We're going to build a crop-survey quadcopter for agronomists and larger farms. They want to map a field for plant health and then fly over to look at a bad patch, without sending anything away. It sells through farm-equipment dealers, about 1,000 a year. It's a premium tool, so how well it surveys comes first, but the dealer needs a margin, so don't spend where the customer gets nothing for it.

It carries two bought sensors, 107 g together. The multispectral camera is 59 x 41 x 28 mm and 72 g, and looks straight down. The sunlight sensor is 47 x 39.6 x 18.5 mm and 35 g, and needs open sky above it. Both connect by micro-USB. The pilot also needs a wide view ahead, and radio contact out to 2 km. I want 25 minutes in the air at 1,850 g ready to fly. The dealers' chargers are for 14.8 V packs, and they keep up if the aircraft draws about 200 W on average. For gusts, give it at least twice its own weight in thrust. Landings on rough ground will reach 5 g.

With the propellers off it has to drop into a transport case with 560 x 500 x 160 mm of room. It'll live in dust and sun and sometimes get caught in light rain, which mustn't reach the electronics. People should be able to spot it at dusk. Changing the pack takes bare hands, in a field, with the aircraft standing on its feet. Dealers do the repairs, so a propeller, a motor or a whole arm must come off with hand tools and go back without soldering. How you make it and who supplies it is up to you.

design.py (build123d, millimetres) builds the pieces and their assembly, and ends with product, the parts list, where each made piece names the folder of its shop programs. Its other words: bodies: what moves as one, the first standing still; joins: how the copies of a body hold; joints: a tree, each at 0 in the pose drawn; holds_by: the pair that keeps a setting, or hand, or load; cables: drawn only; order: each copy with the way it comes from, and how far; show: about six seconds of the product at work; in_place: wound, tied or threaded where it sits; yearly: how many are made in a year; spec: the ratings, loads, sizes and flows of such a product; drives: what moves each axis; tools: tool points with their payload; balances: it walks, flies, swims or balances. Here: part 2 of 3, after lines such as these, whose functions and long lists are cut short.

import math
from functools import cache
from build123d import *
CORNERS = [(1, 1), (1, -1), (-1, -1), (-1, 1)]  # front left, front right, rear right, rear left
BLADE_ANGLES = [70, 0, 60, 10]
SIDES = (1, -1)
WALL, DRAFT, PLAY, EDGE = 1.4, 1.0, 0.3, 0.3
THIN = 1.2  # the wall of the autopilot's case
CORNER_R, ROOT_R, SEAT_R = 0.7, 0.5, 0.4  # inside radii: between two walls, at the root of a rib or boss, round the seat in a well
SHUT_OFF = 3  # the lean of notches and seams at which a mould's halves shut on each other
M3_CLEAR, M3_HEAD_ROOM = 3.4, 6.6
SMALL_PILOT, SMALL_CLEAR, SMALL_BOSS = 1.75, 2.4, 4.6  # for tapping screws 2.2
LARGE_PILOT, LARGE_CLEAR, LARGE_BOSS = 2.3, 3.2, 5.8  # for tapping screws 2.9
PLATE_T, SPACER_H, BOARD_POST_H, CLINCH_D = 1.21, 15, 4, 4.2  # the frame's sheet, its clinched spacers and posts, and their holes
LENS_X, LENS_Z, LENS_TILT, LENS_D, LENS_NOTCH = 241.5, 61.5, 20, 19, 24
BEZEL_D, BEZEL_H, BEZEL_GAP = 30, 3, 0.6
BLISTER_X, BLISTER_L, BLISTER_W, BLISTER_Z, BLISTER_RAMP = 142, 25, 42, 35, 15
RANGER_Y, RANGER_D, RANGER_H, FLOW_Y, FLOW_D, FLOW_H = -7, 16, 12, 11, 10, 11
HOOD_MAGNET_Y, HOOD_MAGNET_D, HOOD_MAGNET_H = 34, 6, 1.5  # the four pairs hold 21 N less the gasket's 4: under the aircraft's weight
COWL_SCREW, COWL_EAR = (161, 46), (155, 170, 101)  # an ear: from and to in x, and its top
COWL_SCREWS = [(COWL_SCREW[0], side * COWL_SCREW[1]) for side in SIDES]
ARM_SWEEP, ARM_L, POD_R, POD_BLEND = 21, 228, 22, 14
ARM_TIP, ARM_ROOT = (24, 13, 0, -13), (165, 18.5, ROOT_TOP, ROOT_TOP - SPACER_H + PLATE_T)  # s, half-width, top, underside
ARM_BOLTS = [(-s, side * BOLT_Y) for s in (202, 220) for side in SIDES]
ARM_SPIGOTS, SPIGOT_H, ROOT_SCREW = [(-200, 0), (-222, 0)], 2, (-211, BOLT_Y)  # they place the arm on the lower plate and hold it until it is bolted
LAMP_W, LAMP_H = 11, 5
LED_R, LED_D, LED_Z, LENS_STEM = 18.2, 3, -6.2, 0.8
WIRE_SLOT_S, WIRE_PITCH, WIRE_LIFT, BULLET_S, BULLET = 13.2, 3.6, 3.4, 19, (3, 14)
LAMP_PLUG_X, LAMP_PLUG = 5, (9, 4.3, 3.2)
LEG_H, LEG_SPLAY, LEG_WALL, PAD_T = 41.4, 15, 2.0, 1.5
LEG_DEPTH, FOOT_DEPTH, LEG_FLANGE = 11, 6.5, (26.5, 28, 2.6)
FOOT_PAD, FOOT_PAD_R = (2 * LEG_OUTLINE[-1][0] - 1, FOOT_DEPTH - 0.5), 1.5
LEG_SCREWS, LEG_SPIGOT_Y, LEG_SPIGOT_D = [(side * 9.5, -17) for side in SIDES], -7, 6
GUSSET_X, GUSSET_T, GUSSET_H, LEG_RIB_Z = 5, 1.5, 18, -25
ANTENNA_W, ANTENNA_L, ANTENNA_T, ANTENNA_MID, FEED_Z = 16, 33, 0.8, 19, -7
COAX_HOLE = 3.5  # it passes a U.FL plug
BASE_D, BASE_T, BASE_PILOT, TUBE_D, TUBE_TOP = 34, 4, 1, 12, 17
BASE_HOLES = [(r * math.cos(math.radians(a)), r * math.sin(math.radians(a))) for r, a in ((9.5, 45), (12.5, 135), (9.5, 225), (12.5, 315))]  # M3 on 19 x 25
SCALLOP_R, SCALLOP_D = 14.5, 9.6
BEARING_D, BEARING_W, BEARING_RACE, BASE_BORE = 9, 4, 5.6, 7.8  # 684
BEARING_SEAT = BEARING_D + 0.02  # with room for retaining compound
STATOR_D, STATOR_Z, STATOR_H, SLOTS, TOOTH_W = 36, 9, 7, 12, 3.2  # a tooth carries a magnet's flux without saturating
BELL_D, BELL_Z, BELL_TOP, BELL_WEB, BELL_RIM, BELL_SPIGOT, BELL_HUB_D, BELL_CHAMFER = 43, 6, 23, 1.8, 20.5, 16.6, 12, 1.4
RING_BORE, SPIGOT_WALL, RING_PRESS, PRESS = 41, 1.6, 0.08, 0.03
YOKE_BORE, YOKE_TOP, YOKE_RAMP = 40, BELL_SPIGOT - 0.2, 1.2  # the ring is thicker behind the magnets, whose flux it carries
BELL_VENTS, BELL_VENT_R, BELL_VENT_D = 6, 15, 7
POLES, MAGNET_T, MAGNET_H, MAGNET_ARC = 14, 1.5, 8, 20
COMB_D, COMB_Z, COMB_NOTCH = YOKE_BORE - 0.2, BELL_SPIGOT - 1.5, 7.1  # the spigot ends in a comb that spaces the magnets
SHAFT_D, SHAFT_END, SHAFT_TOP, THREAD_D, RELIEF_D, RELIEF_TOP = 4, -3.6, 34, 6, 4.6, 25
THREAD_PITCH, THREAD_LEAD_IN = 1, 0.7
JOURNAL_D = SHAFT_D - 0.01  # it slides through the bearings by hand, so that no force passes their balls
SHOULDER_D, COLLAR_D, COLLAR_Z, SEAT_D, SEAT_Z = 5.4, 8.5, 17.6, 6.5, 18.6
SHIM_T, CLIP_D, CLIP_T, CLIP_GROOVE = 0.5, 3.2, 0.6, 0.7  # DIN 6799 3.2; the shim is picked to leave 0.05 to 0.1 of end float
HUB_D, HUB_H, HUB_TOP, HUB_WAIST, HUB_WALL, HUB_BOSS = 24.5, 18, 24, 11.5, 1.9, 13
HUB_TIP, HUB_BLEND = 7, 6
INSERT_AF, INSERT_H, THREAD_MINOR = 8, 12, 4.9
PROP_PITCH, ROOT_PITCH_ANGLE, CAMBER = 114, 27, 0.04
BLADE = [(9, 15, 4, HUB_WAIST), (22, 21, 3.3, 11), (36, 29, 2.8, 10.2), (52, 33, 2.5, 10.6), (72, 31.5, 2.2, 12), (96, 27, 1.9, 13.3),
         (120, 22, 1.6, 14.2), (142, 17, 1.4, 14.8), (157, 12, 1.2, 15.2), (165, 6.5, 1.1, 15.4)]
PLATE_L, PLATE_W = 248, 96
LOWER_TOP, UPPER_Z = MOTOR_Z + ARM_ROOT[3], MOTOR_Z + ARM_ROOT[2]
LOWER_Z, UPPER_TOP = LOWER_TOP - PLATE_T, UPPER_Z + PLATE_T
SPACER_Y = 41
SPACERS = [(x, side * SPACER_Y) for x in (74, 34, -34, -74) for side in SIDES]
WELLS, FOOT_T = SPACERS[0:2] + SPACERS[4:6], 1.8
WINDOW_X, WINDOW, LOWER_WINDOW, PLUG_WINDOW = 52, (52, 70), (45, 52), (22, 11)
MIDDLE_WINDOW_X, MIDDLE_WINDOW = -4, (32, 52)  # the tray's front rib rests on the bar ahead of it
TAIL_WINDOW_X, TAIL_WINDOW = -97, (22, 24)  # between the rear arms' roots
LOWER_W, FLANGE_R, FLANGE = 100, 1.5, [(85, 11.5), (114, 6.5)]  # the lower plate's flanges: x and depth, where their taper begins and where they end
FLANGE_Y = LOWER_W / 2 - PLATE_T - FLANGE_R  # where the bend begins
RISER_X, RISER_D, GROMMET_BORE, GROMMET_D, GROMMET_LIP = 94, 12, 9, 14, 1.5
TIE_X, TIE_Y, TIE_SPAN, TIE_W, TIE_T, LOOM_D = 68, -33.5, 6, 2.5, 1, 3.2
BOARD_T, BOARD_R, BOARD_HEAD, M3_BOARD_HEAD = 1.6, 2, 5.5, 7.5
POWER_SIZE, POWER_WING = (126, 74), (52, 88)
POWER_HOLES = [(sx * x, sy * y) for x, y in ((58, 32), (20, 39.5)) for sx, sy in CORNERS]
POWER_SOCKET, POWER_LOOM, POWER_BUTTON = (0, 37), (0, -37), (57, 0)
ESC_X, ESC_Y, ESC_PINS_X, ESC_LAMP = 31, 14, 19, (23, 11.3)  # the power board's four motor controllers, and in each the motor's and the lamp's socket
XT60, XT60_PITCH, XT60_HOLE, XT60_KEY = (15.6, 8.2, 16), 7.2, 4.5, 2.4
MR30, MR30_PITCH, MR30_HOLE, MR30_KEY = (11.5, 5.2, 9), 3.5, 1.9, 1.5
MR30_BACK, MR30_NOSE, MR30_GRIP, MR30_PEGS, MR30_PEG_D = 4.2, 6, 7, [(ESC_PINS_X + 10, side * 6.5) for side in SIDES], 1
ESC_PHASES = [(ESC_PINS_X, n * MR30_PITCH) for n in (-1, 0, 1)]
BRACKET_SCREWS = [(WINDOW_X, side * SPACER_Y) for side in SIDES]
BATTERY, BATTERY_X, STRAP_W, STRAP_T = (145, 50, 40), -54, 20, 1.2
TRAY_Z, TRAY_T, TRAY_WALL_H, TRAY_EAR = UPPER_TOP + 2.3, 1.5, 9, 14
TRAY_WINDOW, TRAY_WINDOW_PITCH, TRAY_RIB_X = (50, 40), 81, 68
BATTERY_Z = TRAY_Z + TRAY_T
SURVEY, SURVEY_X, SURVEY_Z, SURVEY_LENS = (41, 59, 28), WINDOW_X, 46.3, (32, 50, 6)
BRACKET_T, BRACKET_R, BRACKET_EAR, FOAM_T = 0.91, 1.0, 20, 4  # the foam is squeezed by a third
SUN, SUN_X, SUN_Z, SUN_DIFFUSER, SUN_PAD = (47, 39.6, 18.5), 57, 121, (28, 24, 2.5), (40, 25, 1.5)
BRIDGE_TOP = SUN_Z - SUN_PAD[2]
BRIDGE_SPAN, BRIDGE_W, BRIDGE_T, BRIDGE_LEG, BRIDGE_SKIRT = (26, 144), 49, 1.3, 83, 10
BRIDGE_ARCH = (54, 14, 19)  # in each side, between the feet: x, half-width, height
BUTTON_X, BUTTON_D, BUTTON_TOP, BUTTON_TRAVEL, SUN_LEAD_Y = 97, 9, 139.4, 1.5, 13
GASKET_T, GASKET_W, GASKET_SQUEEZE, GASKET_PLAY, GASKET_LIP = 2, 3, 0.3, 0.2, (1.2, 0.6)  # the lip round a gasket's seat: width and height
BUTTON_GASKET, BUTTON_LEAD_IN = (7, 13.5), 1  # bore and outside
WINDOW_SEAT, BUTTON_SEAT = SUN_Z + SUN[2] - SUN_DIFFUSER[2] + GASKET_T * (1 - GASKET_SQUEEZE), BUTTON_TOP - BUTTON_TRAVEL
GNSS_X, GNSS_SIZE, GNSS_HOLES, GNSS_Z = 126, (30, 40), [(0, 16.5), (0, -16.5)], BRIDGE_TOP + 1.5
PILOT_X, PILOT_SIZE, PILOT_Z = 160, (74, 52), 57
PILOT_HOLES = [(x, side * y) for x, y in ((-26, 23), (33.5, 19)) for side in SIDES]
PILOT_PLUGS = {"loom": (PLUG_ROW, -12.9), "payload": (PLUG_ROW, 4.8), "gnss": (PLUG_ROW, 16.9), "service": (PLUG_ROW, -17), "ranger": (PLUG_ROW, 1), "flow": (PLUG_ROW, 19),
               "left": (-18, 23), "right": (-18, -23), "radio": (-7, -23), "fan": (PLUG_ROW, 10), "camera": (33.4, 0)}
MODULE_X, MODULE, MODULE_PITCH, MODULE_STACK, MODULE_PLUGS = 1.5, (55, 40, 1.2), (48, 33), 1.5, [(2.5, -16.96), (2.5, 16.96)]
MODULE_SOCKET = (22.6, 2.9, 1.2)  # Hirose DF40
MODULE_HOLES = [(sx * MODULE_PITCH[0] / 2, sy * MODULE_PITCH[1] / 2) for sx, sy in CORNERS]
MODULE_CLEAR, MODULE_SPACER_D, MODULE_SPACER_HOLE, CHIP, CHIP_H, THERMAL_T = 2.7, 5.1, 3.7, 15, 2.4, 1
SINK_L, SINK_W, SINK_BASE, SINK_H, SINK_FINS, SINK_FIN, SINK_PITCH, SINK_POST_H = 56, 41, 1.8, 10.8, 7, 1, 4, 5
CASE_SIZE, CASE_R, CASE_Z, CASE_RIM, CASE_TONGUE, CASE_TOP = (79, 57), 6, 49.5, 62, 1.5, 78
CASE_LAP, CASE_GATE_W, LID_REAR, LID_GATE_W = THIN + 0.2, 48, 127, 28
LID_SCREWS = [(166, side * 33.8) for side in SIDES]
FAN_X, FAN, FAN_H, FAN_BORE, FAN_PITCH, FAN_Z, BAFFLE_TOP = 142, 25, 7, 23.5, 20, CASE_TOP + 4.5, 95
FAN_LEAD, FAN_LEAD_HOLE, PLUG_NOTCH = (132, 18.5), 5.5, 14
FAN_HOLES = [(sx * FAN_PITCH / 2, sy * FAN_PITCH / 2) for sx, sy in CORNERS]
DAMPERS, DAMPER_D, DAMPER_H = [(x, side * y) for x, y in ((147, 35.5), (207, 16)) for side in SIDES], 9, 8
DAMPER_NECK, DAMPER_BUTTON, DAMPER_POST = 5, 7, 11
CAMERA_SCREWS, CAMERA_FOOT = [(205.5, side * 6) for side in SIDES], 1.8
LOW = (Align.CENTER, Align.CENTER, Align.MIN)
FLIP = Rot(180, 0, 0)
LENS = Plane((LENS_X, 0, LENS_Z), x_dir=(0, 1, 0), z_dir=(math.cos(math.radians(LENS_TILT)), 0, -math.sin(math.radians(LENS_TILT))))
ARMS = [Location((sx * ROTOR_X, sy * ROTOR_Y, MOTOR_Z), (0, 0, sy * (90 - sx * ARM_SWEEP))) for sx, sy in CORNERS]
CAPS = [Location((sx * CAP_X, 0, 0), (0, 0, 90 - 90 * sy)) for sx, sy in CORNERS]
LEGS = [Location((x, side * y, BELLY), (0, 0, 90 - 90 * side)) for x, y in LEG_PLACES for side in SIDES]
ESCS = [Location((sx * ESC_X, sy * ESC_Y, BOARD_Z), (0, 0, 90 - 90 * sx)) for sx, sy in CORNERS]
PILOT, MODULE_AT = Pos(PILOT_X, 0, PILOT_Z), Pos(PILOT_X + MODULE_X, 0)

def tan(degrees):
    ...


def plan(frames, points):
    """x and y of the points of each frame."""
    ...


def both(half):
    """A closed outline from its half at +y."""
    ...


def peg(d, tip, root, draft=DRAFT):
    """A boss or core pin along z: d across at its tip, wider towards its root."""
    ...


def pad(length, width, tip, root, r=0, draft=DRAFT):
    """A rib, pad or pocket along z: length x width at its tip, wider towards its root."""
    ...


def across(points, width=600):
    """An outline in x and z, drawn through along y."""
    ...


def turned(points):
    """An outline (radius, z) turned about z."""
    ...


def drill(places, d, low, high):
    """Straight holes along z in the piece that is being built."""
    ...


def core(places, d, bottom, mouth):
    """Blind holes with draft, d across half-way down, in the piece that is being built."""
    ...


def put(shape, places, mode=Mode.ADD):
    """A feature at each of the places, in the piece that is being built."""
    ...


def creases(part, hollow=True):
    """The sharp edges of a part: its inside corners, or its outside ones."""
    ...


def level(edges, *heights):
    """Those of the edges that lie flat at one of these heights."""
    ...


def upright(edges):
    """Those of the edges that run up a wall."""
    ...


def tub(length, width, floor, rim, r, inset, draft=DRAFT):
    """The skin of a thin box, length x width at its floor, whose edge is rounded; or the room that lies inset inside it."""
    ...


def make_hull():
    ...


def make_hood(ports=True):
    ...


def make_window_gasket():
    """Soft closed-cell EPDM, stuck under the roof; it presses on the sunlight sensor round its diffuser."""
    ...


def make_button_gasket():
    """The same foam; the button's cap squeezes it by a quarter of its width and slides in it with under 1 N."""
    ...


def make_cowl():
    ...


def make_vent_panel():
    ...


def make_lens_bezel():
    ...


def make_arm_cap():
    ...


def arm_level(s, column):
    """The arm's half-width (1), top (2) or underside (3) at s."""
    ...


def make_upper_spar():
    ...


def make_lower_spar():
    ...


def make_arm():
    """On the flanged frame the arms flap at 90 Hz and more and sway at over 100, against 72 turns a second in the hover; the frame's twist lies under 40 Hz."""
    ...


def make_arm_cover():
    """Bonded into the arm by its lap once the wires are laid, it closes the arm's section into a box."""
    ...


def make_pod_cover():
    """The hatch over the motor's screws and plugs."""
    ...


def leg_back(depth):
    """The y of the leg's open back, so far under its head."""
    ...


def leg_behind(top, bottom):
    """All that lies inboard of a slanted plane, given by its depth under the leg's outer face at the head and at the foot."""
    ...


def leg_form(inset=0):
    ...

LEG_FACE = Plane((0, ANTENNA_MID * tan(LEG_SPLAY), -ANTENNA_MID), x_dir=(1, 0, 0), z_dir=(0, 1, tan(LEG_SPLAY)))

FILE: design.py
def make_leg(antenna=False):
    width, reach, thick = LEG_FLANGE
    with BuildPart() as room:
        add(leg_form(LEG_WALL))
        add(Plane.XZ.shift_origin((0, 0, LEG_RIB_Z)) * pad(40, 1.1, LEG_DEPTH, -LEG_DEPTH, draft=0.5), mode=Mode.SUBTRACT)
    with BuildPart() as gussets:
        put(Plane.XZ * pad(GUSSET_T, 2 * LEG_H, reach, -LEG_DEPTH, draft=0.5), [(side * GUSSET_X, 0) for side in SIDES])
        with BuildSketch(Plane.YZ):
            Polygon((1 - reach, -1), (1 - reach, -thick - 0.4), (leg_back(GUSSET_H), -GUSSET_H), (leg_back(-LEG_RIB_Z), LEG_RIB_Z), (LEG_DEPTH, LEG_RIB_Z), (LEG_DEPTH, -1), align=None)
        extrude(amount=width, both=True, mode=Mode.INTERSECT)
        add(leg_behind(1.5, 1.5), mode=Mode.INTERSECT)
    with BuildPart() as leg:
        add(leg_form())
        add([room.part, leg_behind(LEG_DEPTH, FOOT_DEPTH)], mode=Mode.SUBTRACT)
        for y, more in ((-reach, -0.15), (2 - LEG_DEPTH, 0)):  # screw flange
            with BuildSketch(Plane.XZ.offset(-y)):
                Rectangle(width + 4 * more, thick + more, align=(Align.CENTER, Align.MAX))
        loft(ruled=True)
        add(gussets.part)
        put(peg(LEG_SPIGOT_D - 0.1, WALL, 0, 2), [(0, LEG_SPIGOT_Y)])
        drill([(0, LEG_SPIGOT_Y)], COAX_HOLE, -thick - 1, WALL)
        drill(LEG_SCREWS, LARGE_CLEAR, -thick - 1, 0)
        if antenna:
            with BuildSketch(LEG_FACE.offset(-ANTENNA_T)):
                RectangleRounded(ANTENNA_W + 0.6, ANTENNA_L + 0.6, 2)
            extrude(amount=1.5, dir=(0, 1, 0), mode=Mode.SUBTRACT)
            with Locations((0, 0, FEED_Z)):
                Cylinder(COAX_HOLE / 2, 8, rotation=(90, 0, 0), mode=Mode.SUBTRACT)
    return leg.part


def make_antenna_leg():
    return make_leg(antenna=True)


def make_foot_pad():
    with BuildPart() as foot:
        with BuildSketch():
            RectangleRounded(*FOOT_PAD, FOOT_PAD_R)
        extrude(amount=PAD_T)
    return foot.part


def make_antenna():
    with BuildPart() as antenna:
        with BuildSketch():
            RectangleRounded(ANTENNA_W, ANTENNA_L, 1.8)
            with GridLocations(ANTENNA_W + 1.5, 0, 2, 1):
                Circle(2, mode=Mode.SUBTRACT)
            with GridLocations(0, ANTENNA_L, 1, 2):
                Rectangle(4, 3.5, mode=Mode.SUBTRACT)
        extrude(amount=ANTENNA_T)
    return antenna.part


def make_lamp_lens():
    with BuildPart() as lens:
        add(turned([(BASE_D / 2 + PLAY, 0), (POD_R - 1, 0), (POD_R - 1.1, LAMP_H - 0.8), (POD_R - 1.9, LAMP_H), (BASE_D / 2 + PLAY + 0.1, LAMP_H)]))
        add(pad(POD_R, LAMP_W, LAMP_H + 1, -1).moved(Pos(POD_R, 0)), mode=Mode.INTERSECT)
        put(peg(LED_D, -LENS_STEM, 0), [(LED_R, 0)])
    return lens.part


# ================================================================ Motor and propeller
def make_motor_base():
    r, tube, seat, bore, c = BASE_D / 2, TUBE_D / 2, BEARING_SEAT / 2, BASE_BORE / 2, EDGE
    low, high = BEARING_W - BASE_PILOT, TUBE_TOP - BEARING_W
    with BuildPart() as base:
        add(turned([(seat + c, -BASE_PILOT), (tube - c, -BASE_PILOT), (tube, c - BASE_PILOT), (tube, 0), (r - c, 0), (r, c), (r, BASE_T - c), (r - c, BASE_T),
                    (tube + 1, BASE_T), (tube + 1, STATOR_Z), (tube, STATOR_Z), (tube, TUBE_TOP - c), (tube - c, TUBE_TOP), (seat + c, TUBE_TOP), (seat, TUBE_TOP - c),
                    (seat, high), (bore, high), (bore, low), (seat, low), (seat, c - BASE_PILOT)]))
        with PolarLocations(SCALLOP_R, 4):
            Hole(SCALLOP_D / 2)
        drill(BASE_HOLES, 3, 0, BASE_T)
    return base.part


def make_stator_core():
    with BuildPart() as stack:
        with BuildSketch(Plane.XY.offset(STATOR_Z)):
            Circle(STATOR_D / 2)
            Circle(STATOR_D / 2 - 1.2, mode=Mode.SUBTRACT)
            with PolarLocations(STATOR_D / 2, SLOTS, 180 / SLOTS):
                Rectangle(4, 2, mode=Mode.SUBTRACT)
            with PolarLocations(12.5, SLOTS):
                Rectangle(9.4, TOOTH_W)
            Circle(8.6)
            Circle(TUBE_D / 2 + 0.02, mode=Mode.SUBTRACT)
        extrude(amount=STATOR_H)
    return stack.part


def make_stator_winding():
    middle = STATOR_Z + STATOR_H / 2
    with BuildPart() as coil:
        for x, build in ((9.2, 0.6), (16.2, 2.1)):
            with BuildSketch(Plane.YZ.offset(x)), Locations((0, middle)):
                RectangleRounded(TOOTH_W + 2 * build, STATOR_H + 2 * build + 2, build + 0.6)
        loft(ruled=True)
        with Locations((0, 0, middle)):
            Box(2 * STATOR_D, TOOTH_W, STATOR_H, mode=Mode.SUBTRACT)
    with BuildPart() as winding:
        add(turned([(12.2, BASE_T + 0.5), (16, BASE_T + 0.5), (16, BASE_T + 2.6), (12.2, BASE_T + 2.6)]))  # the links between the coils
        with PolarLocations(0, SLOTS):
            add(coil.part)
    return winding.part


def make_bell():
    r, spigot, hub, bore, c = BELL_D / 2, (RING_BORE + RING_PRESS) / 2, BELL_HUB_D / 2, SEAT_D / 2, EDGE
    web = BELL_TOP - BELL_WEB
    with BuildPart() as bell:
        add(turned([(bore, BELL_TOP), (r - BELL_CHAMFER, BELL_TOP), (r, BELL_TOP - BELL_CHAMFER), (r, BELL_RIM), (spigot, BELL_RIM), (spigot, BELL_SPIGOT + c),
                    (spigot - c, BELL_SPIGOT), (COMB_D / 2, BELL_SPIGOT), (COMB_D / 2, COMB_Z), (spigot - SPIGOT_WALL, COMB_Z), (spigot - SPIGOT_WALL, web),
                    (hub, web), (hub, SEAT_Z), (bore + c, SEAT_Z), (bore, SEAT_Z + c)]))
        with PolarLocations(BELL_VENT_R, BELL_VENTS):
            Hole(BELL_VENT_D / 2, 2 * BELL_TOP)
        with BuildSketch(Plane.XY.offset(COMB_Z)), PolarLocations(spigot - SPIGOT_WALL, POLES, MAGNET_ARC / 2):
            Rectangle(3 * SPIGOT_WALL, COMB_NOTCH)
        extrude(amount=BELL_SPIGOT - COMB_Z, mode=Mode.SUBTRACT)
    return bell.part


def make_magnet_ring():
    r, bore, yoke, low, c = BELL_D / 2, RING_BORE / 2, YOKE_BORE / 2, BELL_SPIGOT - MAGNET_H, EDGE
    with BuildPart() as ring:
        add(turned([(bore, BELL_Z), (r, BELL_Z), (r, BELL_RIM), (bore + c, BELL_RIM), (bore, BELL_RIM - c), (bore, YOKE_TOP), (yoke, YOKE_TOP), (yoke, low), (bore, low - YOKE_RAMP)]))
    return ring.part


def make_rotor_magnet():
    with BuildPart() as magnet:
        with BuildSketch(Plane.XZ), Locations((YOKE_BORE / 2 - 0.03, BELL_SPIGOT)):
            Rectangle(MAGNET_T, MAGNET_H, align=Align.MAX)
        revolve(axis=Axis.Z, revolution_arc=MAGNET_ARC)
    return magnet.part


CLIP_TOP = -BASE_PILOT - SHIM_T


def make_shaft():
    r, seat, thread, c = JOURNAL_D / 2, (SEAT_D + PRESS) / 2, THREAD_D / 2, EDGE
    with BuildPart() as shaft:
        add(turned([(0, SHAFT_END), (r - c, SHAFT_END), (r, SHAFT_END + c), (r, CLIP_TOP - CLIP_GROOVE), (CLIP_D / 2, CLIP_TOP - CLIP_GROOVE), (CLIP_D / 2, CLIP_TOP),
                    (r, CLIP_TOP), (r, TUBE_TOP), (SHOULDER_D / 2, TUBE_TOP), (SHOULDER_D / 2, COLLAR_Z), (COLLAR_D / 2, COLLAR_Z), (COLLAR_D / 2, SEAT_Z), (seat, SEAT_Z),
                    (seat, BELL_TOP - 2 * c), (seat - c, BELL_TOP - c), (RELIEF_D / 2, BELL_TOP - c), (RELIEF_D / 2, RELIEF_TOP), (thread, RELIEF_TOP),
                    (thread, SHAFT_TOP - THREAD_LEAD_IN), (thread - THREAD_LEAD_IN, SHAFT_TOP), (0, SHAFT_TOP)]))
    return shaft.part


def make_right_hand_shaft():
    return make_shaft()


def make_left_hand_shaft():
    return make_shaft()


def blade_point(station, along, off=0):
    """A point of a blade section: along the chord from the leading edge (0 to 1), off the camber line in mm."""
    r, chord, _, z = station
    angle = min(math.atan(PROP_PITCH / (2 * math.pi * r)), math.radians(ROOT_PITCH_ANGLE))
    u, v = (0.5 - along) * chord, 4 * CAMBER * chord * along * (1 - along) + off
    return Vector(r, u * math.cos(angle) - v * math.sin(angle), z + u * math.sin(angle) + v * math.cos(angle))


def airfoil(station):
    half = station[2] / 2
    shape = [(1, 0.4 / half), (0.8, max(0.55, 0.45 / half)), (0.55, 0.88), (0.3, 1), (0.12, 0.85), (0.03, 0.55)]
    points = [*(blade_point(station, a, half * t) for a, t in shape), blade_point(station, 0), *(blade_point(station, a, -half * t) for a, t in reversed(shape))]
    return Face(Wire([Edge.make_spline(points, parameters=[0, 2, 4.5, 7, 8.9, 10, 10.7, 11.4, 12.5, 14.4, 16.9, 19.4, 21.4]), Edge.make_line(points[-1], points[0])]))


def make_propeller_insert(bore=THREAD_D):
    with BuildPart() as insert:
        with BuildSketch():
            RegularPolygon(INSERT_AF / 2, 6, major_radius=False)
        extrude(amount=INSERT_H)
        add(tube(2 * INSERT_AF, INSERT_AF - 0.4, 2).moved(Pos(Z=INSERT_H / 2 - 1)), mode=Mode.SUBTRACT)
        drill([(0, 0)], bore, 0, INSERT_H)
    return insert.part


@cache
def make_anticlockwise_propeller():
    r, inner, boss, pin = HUB_D / 2, HUB_D / 2 - HUB_WALL, HUB_BOSS / 2, THREAD_MINOR / 2 - 0.05
    with BuildPart() as blade:
        loft([airfoil(station) for station in BLADE])
    with BuildPart() as hollow:
        add(turned([(boss, 0), (inner, 0), (inner - 0.3, HUB_H - 1.3), (boss + 0.3, HUB_H + 0.4)]))
        put(pad(HUB_D, 1.1, -1, HUB_TOP, draft=0.5), [Rot(0, 0, 0), Rot(0, 0, 90)], Mode.SUBTRACT)
        add(turned([(0, INSERT_H), (pin, INSERT_H), (pin - 0.1, HUB_TOP - 2.6), (0, HUB_TOP - 2)]))  # its core pin draws out through the insert's thread
    with BuildPart() as propeller:
        with BuildSketch(Plane.XZ) as hub:
            Polygon((0, 0), (r - 0.25, 0), (r, HUB_WAIST), (r - 0.15, HUB_H), (r - 1.2, HUB_H + 1.4), (HUB_TIP / 2, HUB_TOP), (0, HUB_TOP), align=None)
            fillet(hub.vertices().filter_by(lambda v: abs(v.X - HUB_TIP / 2) < 0.1), HUB_BLEND)
        revolve(axis=Axis.Z)
        with PolarLocations(0, 2):
            add(blade.part)
        add([hollow.part, make_propeller_insert()], mode=Mode.SUBTRACT)
        drill([(0, 0)], THREAD_D, 0, INSERT_H)
    return propeller.part


def make_clockwise_propeller():
    with BuildPart() as propeller:
        add(make_anticlockwise_propeller())
        mirror(about=Plane.XZ, mode=Mode.REPLACE)
    return propeller.part


# ================================================================ Centre frame
BOLTS = plan(ARMS, ARM_BOLTS)
ROOT_SCREWS, TIE_HOLES = plan(ARMS, [ROOT_SCREW]), [(TIE_X, TIE_Y + side * TIE_SPAN / 2) for side in SIDES]
LOWER_HOLES = {CLINCH_D: BOLTS + SPACERS + POWER_HOLES + BRACKET_SCREWS + plan(ARMS, ARM_SPIGOTS), LARGE_CLEAR: ROOT_SCREWS + TIE_HOLES}
UPPER_HOLES = {M3_CLEAR: BOLTS, LARGE_CLEAR: SPACERS + COWL_SCREWS}


def lower_web():
    """The lower plate between its bends."""
    with BuildSketch() as web:
        RectangleRounded(PLATE_L, 2 * FLANGE_Y, 9)
        with Locations((-WINDOW_X, 0), (0, 0)):
            RectangleRounded(*LOWER_WINDOW, 6, mode=Mode.SUBTRACT)
        with Locations((TAIL_WINDOW_X, 0)):
            RectangleRounded(*TAIL_WINDOW, 5, mode=Mode.SUBTRACT)
        with Locations((WINDOW_X, 0)):  # the camera's pad bears on its rim
            RectangleRounded(FOAM_PAD[0] - 10, FOAM_PAD[1] - 10, 4, mode=Mode.SUBTRACT)
        with Locations(POWER_SOCKET, POWER_LOOM):  # under the battery socket's pins, and for the loom's plug
            RectangleRounded(*PLUG_WINDOW, 2, mode=Mode.SUBTRACT)
        with Locations((RISER_X, 0)):
            Circle(RISER_D / 2, mode=Mode.SUBTRACT)
        for d, places in LOWER_HOLES.items():
            with Locations(*places):
                Circle(d / 2, mode=Mode.SUBTRACT)
    return web.sketch


def make_lower_plate():
    """A shallow channel: its flanges carry pack and camera to the arms' roots, which two flat plates on spacers would let bounce at the rotors' speed."""
    side = [(FLANGE[-1][0], PLATE_T), *((x, PLATE_T - depth) for x, depth in reversed(FLANGE))]
    with BuildPart() as flange:
        with BuildSketch(Plane.YZ):
            for r, mode in ((FLANGE_R + PLATE_T, Mode.ADD), (FLANGE_R, Mode.SUBTRACT)):
                with Locations((FLANGE_Y, -FLANGE_R - FLANGE[0][1])):
                    SlotCenterToCenter(2 * FLANGE[0][1], 2 * r, rotation=90, mode=mode)
            split(bisect_by=Plane.YZ.offset(FLANGE_Y))
        extrude(amount=PLATE_L / 2, both=True)
        add(across([*side, *((-x, z) for x, z in reversed(side))]), mode=Mode.INTERSECT)
    with BuildPart() as plate:
        extrude(lower_web(), PLATE_T)
        put(flange.part, [Rot(Z=90 - 90 * side) for side in SIDES])
    return plate.part


def make_upper_plate():
    (x, y), end, side = COWL_SCREW, PLATE_L / 2, PLATE_W / 2
    with BuildPart() as plate:
        with BuildSketch() as outline:
            Polygon(*both([(-end, side), (end + 14, side), (x - 10, y + 4.5), (x + 4.5, y + 4.5), (x + 4.5, y - 7), (end + 8, y - 11), (end, y - 22)]), align=None)
            fillet(outline.vertices(), 4)
            with Locations((MIDDLE_WINDOW_X, 0)):
                RectangleRounded(*MIDDLE_WINDOW, 5, mode=Mode.SUBTRACT)
            with GridLocations(2 * WINDOW_X, 0, 2, 1):
                RectangleRounded(*WINDOW, 5, mode=Mode.SUBTRACT)
            with Locations((TAIL_WINDOW_X, 0)):
                RectangleRounded(*TAIL_WINDOW, 5, mode=Mode.SUBTRACT)
            with Locations(POWER_SOCKET):
                RectangleRounded(*PLUG_WINDOW, 2, mode=Mode.SUBTRACT)
            with Locations((RISER_X, 0)):
                Circle(RISER_D / 2, mode=Mode.SUBTRACT)
        extrude(amount=PLATE_T, dir=(0, 0, 1))
        for d, places in UPPER_HOLES.items():
            drill(places, d, 0, PLATE_T)
    return plate.part


def board(size, holes, d=SMALL_CLEAR):
    with BuildPart() as blank:
        with BuildSketch():
            RectangleRounded(*size, BOARD_R)
        extrude(amount=BOARD_T)
        drill(holes, d, 0, BOARD_T)
    return blank.part


SINK_HOLES = [(MODULE_X + x, y) for x, y in MODULE_HOLES]


def make_power_board():
    with BuildPart() as blank:
        with BuildSketch() as outline:
            Rectangle(*POWER_SIZE)
            Rectangle(*POWER_WING)
            fillet(outline.vertices(), BOARD_R)
        extrude(amount=BOARD_T)
        drill(POWER_HOLES, LARGE_CLEAR, 0, BOARD_T)
        drill(plan(ESCS, ESC_PHASES), MR30_HOLE, 0, BOARD_T)
        drill(plan(ESCS, MR30_PEGS), MR30_PEG_D, 0, BOARD_T)
        drill([(POWER_SOCKET[0] + side * XT60_PITCH / 2, POWER_SOCKET[1]) for side in SIDES], XT60_HOLE, 0, BOARD_T)
    return blank.part


def make_autopilot_board():
    with BuildPart() as blank:
        add(board(PILOT_SIZE, PILOT_HOLES))
        drill(SINK_HOLES, MODULE_SPACER_HOLE, 0, BOARD_T)
    return blank.part


TRAY_SIZE = (BATTERY[0] + 4, BATTERY[1] + 4)


def make_battery_tray():
    feet, top = SPACERS[4:], BATTERY_Z + TRAY_WALL_H
    less = 2 * (top - TRAY_Z) * tan(DRAFT)
    with BuildPart() as gussets:  # on the ears
        put(pad(1, 2 * SPACER_Y + 2, top, BATTERY_Z, draft=0.5), [(x + side * (TRAY_EAR / 2 - 2), 0) for x, _ in feet[::2] for side in SIDES])
        with BuildSketch(Plane.YZ):
            Polygon((-SPACER_Y - 2, BATTERY_Z), (SPACER_Y + 2, BATTERY_Z), (SPACER_Y + 2, BATTERY_Z + 2), (TRAY_SIZE[1] / 2 - 1, top - 1),
                    (1 - TRAY_SIZE[1] / 2, top - 1), (-SPACER_Y - 2, BATTERY_Z + 2), align=None)
        extrude(amount=PLATE_L, both=True, mode=Mode.INTERSECT)
    with BuildPart() as tray:
        put(pad(*(side - less for side in TRAY_SIZE), top, TRAY_Z, 3.8), [(BATTERY_X, 0)])
        with BuildSketch(Plane.XY.offset(TRAY_Z)), Locations(*((x, 0) for x, _ in feet[::2])):
            SlotCenterToCenter(2 * SPACER_Y, TRAY_EAR, rotation=90)
        extrude(amount=TRAY_T)
        add(gussets.part)
        put(pad(BATTERY[0] + 1, BATTERY[1] + 1, BATTERY_Z, top + 1, 2.5), [(BATTERY_X, 0)], Mode.SUBTRACT)
        with BuildSketch(Plane.XY.offset(TRAY_Z)), Locations((BATTERY_X, 0)), GridLocations(TRAY_WINDOW_PITCH, 0, 2, 1):
            RectangleRounded(*TRAY_WINDOW, 5)
        extrude(amount=TRAY_T, mode=Mode.SUBTRACT)
        put(peg(9, UPPER_TOP, TRAY_Z), feet)
        put(pad(1.2, 30, UPPER_TOP, TRAY_Z), [(BATTERY_X + side * TRAY_RIB_X, 0) for side in SIDES])
        fillet(upright(creases(tray.part)).filter_by_position(Axis.Z, BATTERY_Z, top), CORNER_R)
        fillet(level(creases(tray.part), BATTERY_Z).filter_by(lambda edge: max(abs((edge @ k).Y) for k in (0, 1)) < BATTERY[1] / 2 + 1), CORNER_R)
        fillet(level(creases(tray.part), TRAY_Z, BATTERY_Z), ROOT_R)
        drill(feet, M3_HEAD_ROOM - 0.3, UPPER_TOP + FOOT_T, BATTERY_Z)
        drill(feet, M3_CLEAR, UPPER_TOP, BATTERY_Z)
    return tray.part


def bridge_form(inset=0):
    return tub(BRIDGE_SPAN[1] - BRIDGE_SPAN[0], BRIDGE_W, BRIDGE_TOP, UPPER_TOP, 3, inset, 2).moved(Pos(sum(BRIDGE_SPAN) / 2, 0))


def bridge_arches():
    """What is cut from the bridge's walls, so that a leg is left over each foot."""
    z, (x, half, high) = BRIDGE_TOP - BRIDGE_SKIRT, BRIDGE_ARCH
    with BuildPart() as arches:
        put(pad(20, BRIDGE_W - 14, z, UPPER_TOP - 3, draft=SHUT_OFF), [(BRIDGE_SPAN[0], 0)])
        fillet(level(arches.edges(), z).filter_by(Axis.X), 5)
        add(across([(BRIDGE_LEG, UPPER_TOP - 3), (BRIDGE_LEG + 1, UPPER_TOP + 12), (BRIDGE_LEG + 24, z), (200, z), (200, UPPER_TOP - 3)]))
        with BuildSketch(Plane.XZ) as arch, Locations((x, UPPER_TOP - 3)):
            Trapezoid(2 * half, high + 3, 75, align=(Align.CENTER, Align.MIN))
            fillet(arch.vertices().group_by(Axis.Y)[-1], 5)
        extrude(amount=2 * BRIDGE_W, both=True)
    return arches.part


GNSS_SCREWS = [(GNSS_X + x, y) for x, y in GNSS_HOLES]


def make_sensor_bridge():
    feet, deck = SPACERS[:4], BRIDGE_TOP - BRIDGE_T
    with BuildPart() as bridge:
        add(bridge_form())
        with BuildSketch(Plane.XY.offset(UPPER_TOP)), Locations(*((x, 0) for x, _ in feet[::2])):
            SlotCenterToCenter(2 * SPACER_Y, 9, rotation=90)
        extrude(amount=FOOT_T)
        fillet(level(creases(bridge.part), UPPER_TOP + FOOT_T), 2 * CORNER_R)
        add([bridge_form(BRIDGE_T), bridge_arches()], mode=Mode.SUBTRACT)
        drill(feet, M3_CLEAR, UPPER_TOP, UPPER_TOP + FOOT_T)
        with BuildPart():  # the sunlight sensor's pocket
            put(pad(SUN[0] + 1 + 2 * WALL, SUN[1] + 1 + 2 * WALL, SUN_Z + 3.5, BRIDGE_TOP, 1.7 + WALL), [(SUN_X, 0)])
            put(pad(SUN[0] + 1, SUN[1] + 1, BRIDGE_TOP, SUN_Z + 5, 1.7), [(SUN_X, 0)], Mode.SUBTRACT)
            put(pad(6, 6, BRIDGE_TOP, SUN_Z + 5), [(SUN_X + SUN[0] / 2, -SUN_LEAD_Y)], Mode.SUBTRACT)  # it drains forward, away from the power board
        put(peg(SMALL_BOSS, GNSS_Z, deck + 0.5), GNSS_SCREWS)
        put(peg(SMALL_BOSS, deck - 3.2, deck + 0.5), GNSS_SCREWS)
        fillet(level(creases(bridge.part), deck, BRIDGE_TOP), ROOT_R)
        drill(GNSS_SCREWS, SMALL_PILOT, deck - 3.2, GNSS_Z)
        drill([(BUTTON_X, 0)], 7.2, deck, BRIDGE_TOP)
        drill([(BUTTON_X + 5, SUN_LEAD_Y), (GNSS_X + 8, 0)], 11, deck, BRIDGE_TOP)
    return bridge.part


BRACKET_IN, BRACKET_OUT = SURVEY[1] / 2 + 0.5, SPACER_Y + 4.5
BRACKET_WINDOW = (SURVEY_LENS[0] + 1, SURVEY_LENS[1] + 1, 3.5)
BRACKET_H = LOWER_Z - SURVEY_Z


def make_camera_bracket():
    """A stirrup; z = 0 is the face on which the camera lies."""
    t, r, w, h, half = BRACKET_T, BRACKET_R, BRACKET_IN, BRACKET_H, SURVEY[0] / 2
    with BuildPart() as bracket:
        with BuildSketch(Plane.YZ) as section:
            Polygon((0, 0), (w, 0), (w, h), (BRACKET_OUT, h), (BRACKET_OUT, h - t), (w + t, h - t), (w + t, -t), (0, -t), align=None)
            for corners, radius in ((((w, 0), (w + t, h - t)), r), (((w + t, -t), (w, h)), r + t)):
                fillet(section.vertices().filter_by(lambda v: any(math.dist((v.X, v.Y), c) < 0.01 for c in corners)), radius)
            mirror(about=Plane.YZ)
        extrude(amount=half, both=True)
        side = [(half, -2), (half, r + 2), (BRACKET_EAR / 2, h - t - r - 2), (BRACKET_EAR / 2, h + 1)]
        add(across([*side, *((-x, z) for x, z in reversed(side))]), mode=Mode.INTERSECT)
        with BuildSketch():
            RectangleRounded(*BRACKET_WINDOW)
        extrude(amount=-t, mode=Mode.SUBTRACT)
        drill([(0, SPACER_Y), (0, -SPACER_Y)], M3_CLEAR, h - t, h)
    return bracket.part


FOAM_PAD, FOAM_PAD_R = (SURVEY[0] - 9, SURVEY[1] - 11), 3


def make_camera_pad():
    with BuildPart() as foam:
        with BuildSketch():
            RectangleRounded(*FOAM_PAD, FOAM_PAD_R)
        extrude(amount=FOAM_T)
    return foam.part


def make_button_cap():
    """The light guide on the switch's plunger; z = 0 is its face."""
    r, socket = BUTTON_D / 2, BUTTON_TOP - BRIDGE_TOP - 8
    with BuildPart() as cap:
        add(turned([(0, 0), (r - 0.2 - BUTTON_LEAD_IN, 0), (r - 0.2, -BUTTON_LEAD_IN), (r, -socket - 2.5), (2.05, -socket - 2.5), (2.05, -socket), (1.6, -socket), (1.45, -2), (0, -2)]))
    return cap.part


# ================================================================ Autopilot
def cradle_form(inset=0):
    """The cradle's skin from its floor to the top of its tongue, or the room that lies inset inside it."""
    less = (CASE_RIM - CASE_Z) * tan(DRAFT)
    return tub(*(side - 2 * less for side in CASE_SIZE), CASE_Z, CASE_RIM + CASE_TONGUE, CASE_R - less, inset).moved(Pos(PILOT_X, 0))


def cradle_gate():
    """The notch in the rear wall for the plugs."""
    return pad(8, CASE_GATE_W, CASE_Z + THIN + 0.9, CASE_RIM + 4, draft=SHUT_OFF).moved(Pos(PILOT_X - CASE_SIZE[0] / 2, 0))


LID_FRONT = PILOT_X + CASE_SIZE[0] / 2 + CASE_LAP


def lid_form(inset=0):
    """The lid's skin, or the room that lies inset inside it; it laps over the cradle's tongue and sheds water outside."""
    less = (CASE_TOP - CASE_RIM) * tan(DRAFT)
    size = (LID_FRONT - LID_REAR, CASE_SIZE[1] + 2 * CASE_LAP)
    return tub(*(side - 2 * less for side in size), CASE_TOP, CASE_RIM, CASE_R + CASE_LAP - less, inset).moved(Pos((LID_FRONT + LID_REAR) / 2, 0))


def lid_gates():
    """The rear is cut away over the plugs; at the front the air and the camera's ribbon leave."""
    return [pad(18, 2 * CASE_SIZE[1], CASE_RIM + 3, CASE_RIM - 2, draft=SHUT_OFF).moved(Pos(LID_REAR, 0)),
            pad(8, LID_GATE_W, CASE_TOP - THIN - 1.7, CASE_RIM - 2, draft=SHUT_OFF).moved(Pos(LID_FRONT, 0))]


def lid_ears():
    with BuildSketch() as ears, Locations((LID_SCREWS[0][0], 0)):
        SlotCenterToCenter(2 * LID_SCREWS[0][1], 7, rotation=90)
    return ears.sketch


PILOT_SCREWS = plan([PILOT], PILOT_HOLES)

def make_autopilot_cradle():
    (rear_x, rear_y), (front_x, front_y) = DAMPERS[::2]
    collars = ((RANGER_Y, RANGER_D), (FLOW_Y, FLOW_D))  # for the downward sensors
    with BuildPart() as cradle:
        add(cradle_form())
        with BuildSketch(Plane.XY.offset(CASE_RIM)):  # the ledge for the lid, the ears, and the camera's shelf
            with Locations((PILOT_X, 0)):
                RectangleRounded(*(side + 2 * CASE_LAP for side in CASE_SIZE), CASE_R + CASE_LAP)
            add(lid_ears())
            with Locations((rear_x, 0)):
                SlotCenterToCenter(2 * rear_y, DAMPER_D + 1, rotation=90)
            with Locations((front_x - 5, 0)):
                RectangleRounded(DAMPER_D + 11, 2 * front_y + DAMPER_D + 1, DAMPER_D / 2)
            with Locations((front_x + 7.5, 0)):
                RectangleRounded(8, LENS_D + 3, 1, mode=Mode.SUBTRACT)
        extrude(amount=-WALL)
        add(cradle_form(THIN), mode=Mode.SUBTRACT)
        put(peg(SMALL_BOSS - 0.4, PILOT_Z, CASE_Z + 1), PILOT_SCREWS)
        put(peg(SMALL_BOSS, CASE_RIM - 5.5, CASE_RIM - 1), CAMERA_SCREWS + LID_SCREWS)
        for y, d in collars:
            put(peg(d + 2 * THIN, CASE_Z - 3, CASE_Z + 0.5), [(BLISTER_X, y)])
        fillet(level(creases(cradle.part), CASE_Z, CASE_Z + THIN, CASE_RIM - WALL), CORNER_R)
        add(cradle_gate(), mode=Mode.SUBTRACT)
        # the tongue is notched beside the antennas' sockets and the ribbon's lock, for a gripper
        put(pad(PLUG_NOTCH, PLUG_NOTCH, CASE_RIM, CASE_TOP), plan([PILOT], [PILOT_PLUGS[name] for name in ("left", "right", "camera")]), Mode.SUBTRACT)
        drill(DAMPERS, DAMPER_NECK, CASE_RIM - WALL, CASE_RIM)
        core(PILOT_SCREWS, SMALL_PILOT, CASE_Z + WALL, PILOT_Z)
        drill(CAMERA_SCREWS + LID_SCREWS, SMALL_PILOT, CASE_RIM - 6, CASE_RIM)
        for y, d in collars:
            core([(BLISTER_X, y)], d + 0.1, CASE_Z, CASE_Z - 3)
            drill([(BLISTER_X, y)], d - 3, CASE_Z, CASE_Z + THIN)
    return cradle.part


def make_autopilot_lid():
    """A closed roof under the grille. The fan draws from under the hood, behind a baffle, and blows forward between the sink's fins."""
    width, holes = CASE_SIZE[1] - 6, plan([Pos(FAN_X, 0)], FAN_HOLES)
    with BuildPart() as lid:
        add(lid_form())
        extrude(lid_ears().moved(Pos(Z=CASE_RIM)), WALL)
        add([lid_form(THIN), *lid_gates()], mode=Mode.SUBTRACT)
        drill(LID_SCREWS, SMALL_CLEAR, CASE_RIM, CASE_RIM + WALL)
        put(peg(FAN + 0.6, FAN_Z, CASE_TOP - 0.5), [(FAN_X, 0)])  # the fan's collar, which stands over the water on the roof
        put(peg(SMALL_BOSS - 0.2, FAN_Z, CASE_TOP - 0.5), holes)
        put(pad(THIN, width, BAFFLE_TOP, CASE_TOP - 0.5, draft=0.5), [(FAN_X + FAN / 2 + 3.5, 0)])
        put(pad(1, width - 10, CASE_TOP + 2, CASE_TOP - 0.5, draft=0.5), [(LID_FRONT - 4, 0)])  # it keeps drips off the outlet
        fillet(upright(creases(lid.part)).filter_by_position(Axis.Z, CASE_TOP, FAN_Z), CORNER_R)
        fillet(level(creases(lid.part), CASE_RIM + WALL, CASE_TOP), ROOT_R)
        put(peg(FAN_BORE - 0.4, CASE_TOP - THIN, FAN_Z, 2), [(FAN_X, 0)], Mode.SUBTRACT)
        drill(holes, SMALL_PILOT, CASE_TOP - THIN, FAN_Z)
        drill([FAN_LEAD], FAN_LEAD_HOLE, CASE_TOP - THIN, CASE_TOP)
    return lid.part


def sink_profile():
    """The extruded section (y, z): a flat base and the fins."""
    w = SINK_W / 2
    points = [(-w, SINK_BASE), (-w, 0), (w, 0), (w, SINK_BASE)]
    for k in range(SINK_FINS):
        y = ((SINK_FINS - 1) / 2 - k) * SINK_PITCH + SINK_FIN / 2
        points += [(y, SINK_BASE), (y, SINK_H), (y - SINK_FIN, SINK_H), (y - SINK_FIN, SINK_BASE)]
    return points


def make_heat_sink():
    with BuildPart() as sink:
        with BuildSketch(Plane.YZ):
            Polygon(*sink_profile(), align=None)
        extrude(amount=SINK_L / 2, both=True)
        drill(MODULE_HOLES, CLINCH_D, 0, SINK_BASE)
    return sink.part


# ================================================================ Bought units
def brick(length, width, height, r=0):
    with BuildPart() as part:
        Box(length, width, height, align=LOW)
        if r:
            fillet(part.edges(), r)
    return part.part


def tube(outer, inner, height):
    return turned([(inner / 2, 0), (outer / 2, 0), (outer / 2, height), (inner / 2, height)])


def make_processor():
    """The computer module; z = 0 is the upper face of its board."""
    with BuildPart() as module:
        with BuildSketch():
            RectangleRounded(*MODULE[:2], 3)
        extrude(amount=-MODULE[2])
        drill(MODULE_HOLES, MODULE_CLEAR, -MODULE[2], 0)
        add(brick(CHIP, CHIP, CHIP_H))
        put(brick(*MODULE_SOCKET[:2], MODULE_STACK - MODULE_SOCKET[2]), [(x, y, MODULE_SOCKET[2] - MODULE_STACK - MODULE[2]) for x, y in MODULE_PLUGS])
    return module.part


def make_module_spacer():
    bore, pilot, r = MODULE_CLEAR / 2, MODULE_SPACER_HOLE / 2 - 0.1, MODULE_SPACER_D / 2
    return turned([(bore, -1.4), (pilot, -1.4), (pilot, 0), (r, 0), (r, MODULE_STACK), (bore, MODULE_STACK)])


def make_fan():
    with BuildPart() as fan:
        with BuildSketch():
            RectangleRounded(FAN, FAN, 2.5)
            Circle(FAN_BORE / 2, mode=Mode.SUBTRACT)
            Circle(6.5)
            with PolarLocations(9, 5):
                Rectangle(6.4, 1)
        extrude(amount=FAN_H)
        drill(FAN_HOLES, SMALL_CLEAR, 0, FAN_H)
    return fan.part


def make_nose_camera():
    with BuildPart() as camera:
        add(LENS * turned([(0, -20), (LENS_D / 2, -20), (LENS_D / 2, BEZEL_GAP + 1.4), (0, BEZEL_GAP + 1.4)]))
        with Locations(LENS.offset(-7.5)):
            Sphere(12, arc_size1=50, align=None)
        add(LENS.offset(-30) * brick(LENS_D + 1, LENS_D + 1, 10.5, 0.8))
        with Locations((CAMERA_SCREWS[0][0] + 2.5, 0, CASE_RIM)):
            Box(11, 18, CAMERA_FOOT, align=LOW)
        drill(CAMERA_SCREWS, SMALL_CLEAR, CASE_RIM, CASE_RIM + CAMERA_FOOT)
    return camera.part


SURVEY_BODY, SURVEY_PORTS = SURVEY[2] - SURVEY_LENS[2], [(3, 7), (-12, 9)]
USB_SOCKET = (5, 7.5, 2.5)  # micro-USB: depth, width, height


def make_multispectral_camera():
    with BuildPart() as camera:
        add(brick(*SURVEY[:2], SURVEY_BODY, 1.5))
        with BuildSketch():
            RectangleRounded(*SURVEY_LENS[:2], 3)
        extrude(amount=-SURVEY_LENS[2])
        with Locations((0, -7, -SURVEY_LENS[2])), GridLocations(15, 15, 2, 2):  # the four bands
            Cylinder(5, 1, align=LOW, mode=Mode.SUBTRACT)
        drill([(0, 16)], 12, -SURVEY_LENS[2], 1 - SURVEY_LENS[2])
        with Locations(*((SURVEY[0] / 2, y, z) for y, z in SURVEY_PORTS)):  # micro-USB sockets
            Box(*USB_SOCKET, align=(Align.MAX, Align.CENTER, Align.CENTER), mode=Mode.SUBTRACT)
    return camera.part


SUN_PORT_Z = 9


def make_sunlight_sensor():
    with BuildPart() as sensor:
        add(brick(*SUN[:2], SUN[2] - SUN_DIFFUSER[2], 2))
        with BuildSketch(Plane.XY.offset(SUN[2])):
            RectangleRounded(*SUN_DIFFUSER[:2], 3.5)
        extrude(amount=-SUN_DIFFUSER[2])
        with Locations((SUN[0] / 2, SUN_LEAD_Y, SUN_PORT_Z)):  # micro-USB socket
            Box(*USB_SOCKET, align=(Align.MAX, Align.CENTER, Align.CENTER), mode=Mode.SUBTRACT)
    return sensor.part


USB_L = 11


def make_usb_plug():
    with BuildPart() as plug:
        Box(USB_L, 10, 5.5, align=(Align.MIN, Align.CENTER, Align.CENTER))
        fillet(plug.edges().filter_by(Axis.X), 1.5)
        Box(*USB_SOCKET[:2], USB_SOCKET[2] + PRESS, align=(Align.MAX, Align.CENTER, Align.CENTER))
    return plug.part


def make_satellite_antenna():
    with BuildPart() as antenna:
        add(board(GNSS_SIZE, GNSS_HOLES))
        with BuildSketch(Plane.XY.offset(BOARD_T)):
            RectangleRounded(25, 25, 2)
        extrude(amount=4)
    return antenna.part


def keyed(size, key, less=0):
    """The section of an XT60 or MR30 plug. Its chamfered end, which is the XT60's minus, lies at -x."""
    length, width = size[0] / 2 - less, size[1] / 2 - less
    with BuildSketch() as section:
        Polygon(*both([(-length, width - key), (key - length, width), (length, width)]), align=None)
    return section.sketch


def keyed_socket(size, key, depth):
    with BuildPart() as socket:
        extrude(keyed(size, key), size[2], dir=(0, 0, 1))
        extrude(keyed(size, key, 0.9).moved(Pos(Z=size[2])), depth, dir=(0, 0, -1), mode=Mode.SUBTRACT)
    return socket.part


def keyed_plug(size, key, depth, grip):
    with BuildPart() as plug:
        extrude(keyed(size, key), grip, dir=(0, 0, 1))
        extrude(keyed(size, key, 0.9), depth, dir=(0, 0, -1))
    return plug.part


XT60_NOSE, XT60_GRIP = 7.5, 8


def make_strap():
    low, rim, high, tray, pack = TRAY_Z, BATTERY_Z + TRAY_WALL_H, BATTERY_Z + BATTERY[2], TRAY_SIZE[1] / 2, BATTERY[1] / 2
    with BuildPart() as strap:
        with BuildSketch(Plane.YZ):
            inside = Polygon((-tray, low), (tray, low), (tray, rim), (pack, high - 2), (pack - 1.2, high), (1.2 - pack, high), (-pack, high - 2), (-tray, rim), align=None)
            offset(amount=STRAP_T)
            add(inside, mode=Mode.SUBTRACT)
        extrude(amount=STRAP_W / 2, both=True)
    return strap.part


def make_switch():
    with BuildPart() as switch:
        add(turned([(0, -14), (4.75, -14), (4.75, -BRIDGE_T), (3.5, -BRIDGE_T), (3.5, 3), (2.05, 3), (2.05, -BUTTON_TRAVEL), (0, -BUTTON_TRAVEL)]))
        with Locations((0, 0, -18)):
            Box(0.6, 6, 4, align=LOW)
    return switch.part


def hexagon(across_flats, bore, height):
    with BuildPart() as part:
        with BuildSketch():
            RegularPolygon(across_flats / 2, 6, major_radius=False)
            Circle(bore / 2, mode=Mode.SUBTRACT)
        extrude(amount=height)
    return part.part


def make_clinch_nut():
    return turned([(1.5, -0.9), (CLINCH_D / 2, -0.9), (CLINCH_D / 2, 0), (3.15, 0), (3.15, 1.5), (1.5, 1.5)])


def make_damper():
    """A hollow ball with a button at each end, which is pulled through its hole."""
    r, neck, button = DAMPER_D / 2, DAMPER_NECK / 2, DAMPER_BUTTON / 2
    half = [(1.7, -WALL - 1.5), (neck - 0.2, -WALL - 1.5), (button, -WALL - 0.4), (button, -WALL), (neck, -WALL), (neck, 0), (button, 0), (r, DAMPER_H / 3)]
    return turned([*half, *((x, DAMPER_H - z) for x, z in reversed(half)), (1.7, DAMPER_H - 1), (r - 0.9, DAMPER_H / 2), (1.7, 1)])


def make_grommet():
    bore, groove, r, top = GROMMET_BORE / 2, RISER_D / 2, GROMMET_D / 2, PLATE_T + GROMMET_LIP
    return turned([(bore, -GROMMET_LIP), (groove - EDGE, -GROMMET_LIP), (r, -EDGE), (r, 0), (groove, 0), (groove, PLATE_T), (r, PLATE_T), (r, PLATE_T + EDGE),
                   (groove - EDGE, top), (bore, top)])


def make_led():
    r = LED_D / 2
    with BuildPart() as led:
        add(turned([(0, 0), (r + 0.4, 0), (r + 0.4, 1), (r, 1), (r, 3.66), (0, 3.66)]))
        with Locations((0, 0, 3.66)):
            Sphere(r)
        with Locations((0, 0, -4)):
            Box(LED_D, 0.5, 4, align=LOW)
    return led.part


def make_cable_tie():
    """Through two holes of the lower plate and round the loom under it; z = 0 is the plate's underside."""
    w = TIE_SPAN / 2 - TIE_T
    with BuildPart() as tie:
        with BuildSketch(Plane.YZ):
            inside = Polygon((-w, PLATE_T), (-w, -LOOM_D + 1), (1 - w, -LOOM_D), (w - 1, -LOOM_D), (w, -LOOM_D + 1), (w, PLATE_T), align=None)
            offset(amount=TIE_T)
            add(inside, mode=Mode.SUBTRACT)
        extrude(amount=TIE_W / 2, both=True)
        with Locations((0, 0, PLATE_T)):
            Box(4.5, 4.5, 3.5, align=LOW)
    return tie.part


def make_e_clip():
    with BuildPart() as clip:
        with BuildSketch():
            Circle(3.5)
            Circle(CLIP_D / 2, mode=Mode.SUBTRACT)
            Polygon((0, 1.35), (4, 1.5), (4, -1.5), (0, -1.35), align=None, mode=Mode.SUBTRACT)
        extrude(amount=CLIP_T)
    return clip.part


def button_screw(d, length):
    """ISO 7380."""
    head, high = 1.9 * d, 0.55 * d
    with BuildPart() as screw:
        add(turned([(0, -length), (0.38 * d, -length), (d / 2, 0.12 * d - length), (d / 2, 0), (head / 2, 0), (head / 2, 0.15 * high), (0.45 * head, 0.4 * high), (0.22 * head, high), (0, high)]))
        with BuildSketch(Plane.XY.offset(high)):
            RegularPolygon(d / 3, 6, major_radius=False)
        extrude(amount=-0.35 * d, mode=Mode.SUBTRACT)
    return screw.part


def pan_screw(d, length, head, high, point):
    """A pan head with a cross recess; point is the length of its tip."""
    with BuildPart() as screw:
        add(turned([(0, -length), (max(d / 2 - point, 0.1 * d), -length), (d / 2, point - length), (d / 2, 0), (head / 2, 0), (head / 2, 0.55 * high), (head / 3, high), (0, high)]))
        with BuildSketch(Plane.XY.offset(high)), PolarLocations(0, 2, angular_range=180):
            Rectangle(head / 2, d / 5)
        extrude(amount=-high / 2, mode=Mode.SUBTRACT)
    return screw.part


def at(places, z, turn=Location()):
    return [Pos(x, y, z) * turn for x, y in places]


def on(frames, places):
    return [frame * place for frame in frames for place in places]


ROTORS = [Location(arm.position, (0, 0, angle)) for arm, angle in zip(ARMS, BLADE_ANGLES)]
HUBS = on(ROTORS, [Pos(Z=BELL_TOP)])
BULLETS = [Pos(-BULLET_S, n * WIRE_PITCH, arm_level(BULLET_S, 3) + WIRE_LIFT) * Rot(0, -90, 0) for n in (-1, 0, 1)]
LAMP_PLUG_AT = Pos(LAMP_PLUG_X, 0, ARM_TIP[3] + WIRE_LIFT - LAMP_PLUG[2] / 2)
MR30_AT = Plane((ESC_PINS_X + MR30_BACK, 0, BOARD_T + MR30[1] / 2), x_dir=(0, 1, 0), z_dir=(1, 0, 0)).location
# the magnets' north poles point up at the front and down at the rear: back to front, the hood is pushed off
POLARITY = [Pos(0, HOOD_MAGNET_Y) if sx > 0 else Pos(0, HOOD_MAGNET_Y, HOOD_MAGNET_H) * FLIP for sx, _ in CORNERS]
BEARINGS = [Pos(Z=-BASE_PILOT), Pos(Z=TUBE_TOP - BEARING_W)]
SOLE = Pos(0, LEG_H * tan(LEG_SPLAY) - FOOT_DEPTH, -LEG_H) * Rot(DRAFT, 0, 0) * Pos(0, FOOT_DEPTH / 2, -PAD_T)
USB_PLUGS = [*(Pos(SURVEY_X + SURVEY[0] / 2, y, SURVEY_Z + z) for y, z in SURVEY_PORTS), Pos(SUN_X + SUN[0] / 2, SUN_LEAD_Y, SUN_Z + SUN_PORT_Z)]

if __name__ == "__main__":
    arm, arm_cover, pod_cover, arm_cap = make_arm(), make_arm_cover(), make_pod_cover(), make_arm_cap()
    upper_spar, lower_spar = make_upper_spar(), make_lower_spar()
    lamp_lens, led, bullet = make_lamp_lens(), make_led(), tube(BULLET[0], 0, BULLET[1])
    leg, antenna_leg, foot_pad, antenna = make_leg(), make_antenna_leg(), make_foot_pad(), make_antenna()
    base, stack, winding, bell, ring, magnet = make_motor_base(), make_stator_core(), make_stator_winding(), make_bell(), make_magnet_ring(), make_rotor_magnet()
    right_shaft, left_shaft, insert, clip = make_right_hand_shaft(), make_left_hand_shaft(), make_propeller_insert(), make_e_clip()
    clockwise, anticlockwise, lamp_plug = make_clockwise_propeller(), make_anticlockwise_propeller(), brick(*LAMP_PLUG, 0.3)
    outer_ring, inner_ring, shim = tube(BEARING_D, BEARING_RACE + 0.4, BEARING_W), tube(BEARING_RACE, SHAFT_D, BEARING_W), tube(BEARING_RACE, SHAFT_D + 0.1, SHIM_T)
    spacer, board_post, sink_post = tube(CLINCH_D, 3, SPACER_H), tube(CLINCH_D, 3, BOARD_POST_H), tube(CLINCH_D, 2.5, SINK_POST_H)
    clinch_nut, damper, module_spacer = make_clinch_nut(), make_damper(), make_module_spacer()
    motor_socket, motor_plug = keyed_socket(MR30, MR30_KEY, MR30_NOSE), keyed_plug(MR30, MR30_KEY, MR30_NOSE, MR30_GRIP)
    hood_magnet, usb_plug, grommet = tube(HOOD_MAGNET_D, 0, HOOD_MAGNET_H), make_usb_plug(), make_grommet()
    m3x5, m3x6, m3x8, m3x20 = (button_screw(3, length) for length in (5, 6, 8, 20))
    sink_screw = pan_screw(2.5, 8, 5, 2.1, 0.3)
    small, small_long, fan_screw = (pan_screw(2.2, length, 4.2, 1.8, 1.76) for length in (6.5, 8, 13))
    large, large_long = (pan_screw(2.9, length, 5.5, 2.4, 2.32) for length in (9.5, 13))
    assembly = Compound(children=[
        Location() * make_hull(),  # Hull-1
        Location() * make_hood(),  # Hood-1
        Pos(SUN_X, 0, WINDOW_SEAT - GASKET_T) * make_window_gasket(),  # Window gasket-1
        Pos(BUTTON_X, 0, BUTTON_SEAT - GASKET_T) * make_button_gasket(),  # Button gasket-1
        Location() * make_cowl(),  # Cowl-1
        Location() * make_vent_panel(),  # Vent panel-1
        LENS.offset(BEZEL_GAP).location * make_lens_bezel(),  # Lens bezel-1
        *[place * arm_cap for place in CAPS],  # Arm cap
        *[place * arm for place in ARMS],  # Arm
        *[place * arm_cover for place in ARMS],  # Arm cover
        *[place * upper_spar for place in ARMS],  # Upper spar
        *[place * lower_spar for place in ARMS],  # Lower spar
        *[place * pod_cover for place in ARMS],  # Pod cover
        *[place * lamp_lens for place in ARMS],  # Lamp lens
        *[place * led for place in on(ARMS, [Pos(LED_R, 0, LED_Z)])],  # Lamp
        *[place * bullet for place in on(ARMS, BULLETS)],  # Phase plug
        *[place * lamp_plug for place in on(ARMS, [LAMP_PLUG_AT])],  # Lamp plug
        *[place * antenna_leg for place in LEGS[:2]],  # Antenna leg
        *[place * leg for place in LEGS[2:]],  # Leg
        *[place * foot_pad for place in on(LEGS, [SOLE])],  # Foot pad
        *[place * antenna for place in on(LEGS[:2], [LEG_FACE.offset(-ANTENNA_T).location])],  # Antenna
        *[place * base for place in ARMS],  # Motor base
        *[place * stack for place in ARMS],  # Stator core
        *[place * winding for place in ARMS],  # Stator winding
        *[place * outer_ring for place in on(ARMS, BEARINGS)],  # Bearing outer ring
        *[place * inner_ring for place in on(ROTORS, BEARINGS)],  # Bearing inner ring
        *[place * bell for place in ROTORS],  # Bell
        *[place * ring for place in ROTORS],  # Magnet ring
        *[place * magnet for place in on(ROTORS, PolarLocations(0, POLES).locations)],  # Rotor magnet
        *[place * left_shaft for place in ROTORS[0::2]],  # Left-hand shaft
        *[place * right_shaft for place in ROTORS[1::2]],  # Right-hand shaft
        *[place * shim for place in on(ROTORS, [Pos(Z=CLIP_TOP)])],  # Shim
        *[place * clip for place in on(ROTORS, [Pos(Z=CLIP_TOP - CLIP_T - 0.05)])],  # E-clip
        *[place * clockwise for place in HUBS[0::2]],  # Clockwise propeller
        *[place * anticlockwise for place in HUBS[1::2]],  # Anticlockwise propeller
        *[place * insert for place in HUBS[0::2]],  # Left-hand insert
        *[place * insert for place in HUBS[1::2]],  # Right-hand insert
        Pos(Z=LOWER_Z) * make_lower_plate(),  # Lower plate-1
        Pos(Z=UPPER_Z) * make_upper_plate(),  # Upper plate-1
        *[Pos(RISER_X, 0, z) * grommet for z in (LOWER_Z, UPPER_Z)],  # Grommet
        Pos(TIE_X, TIE_Y, LOWER_Z) * make_cable_tie(),  # Cable tie-1
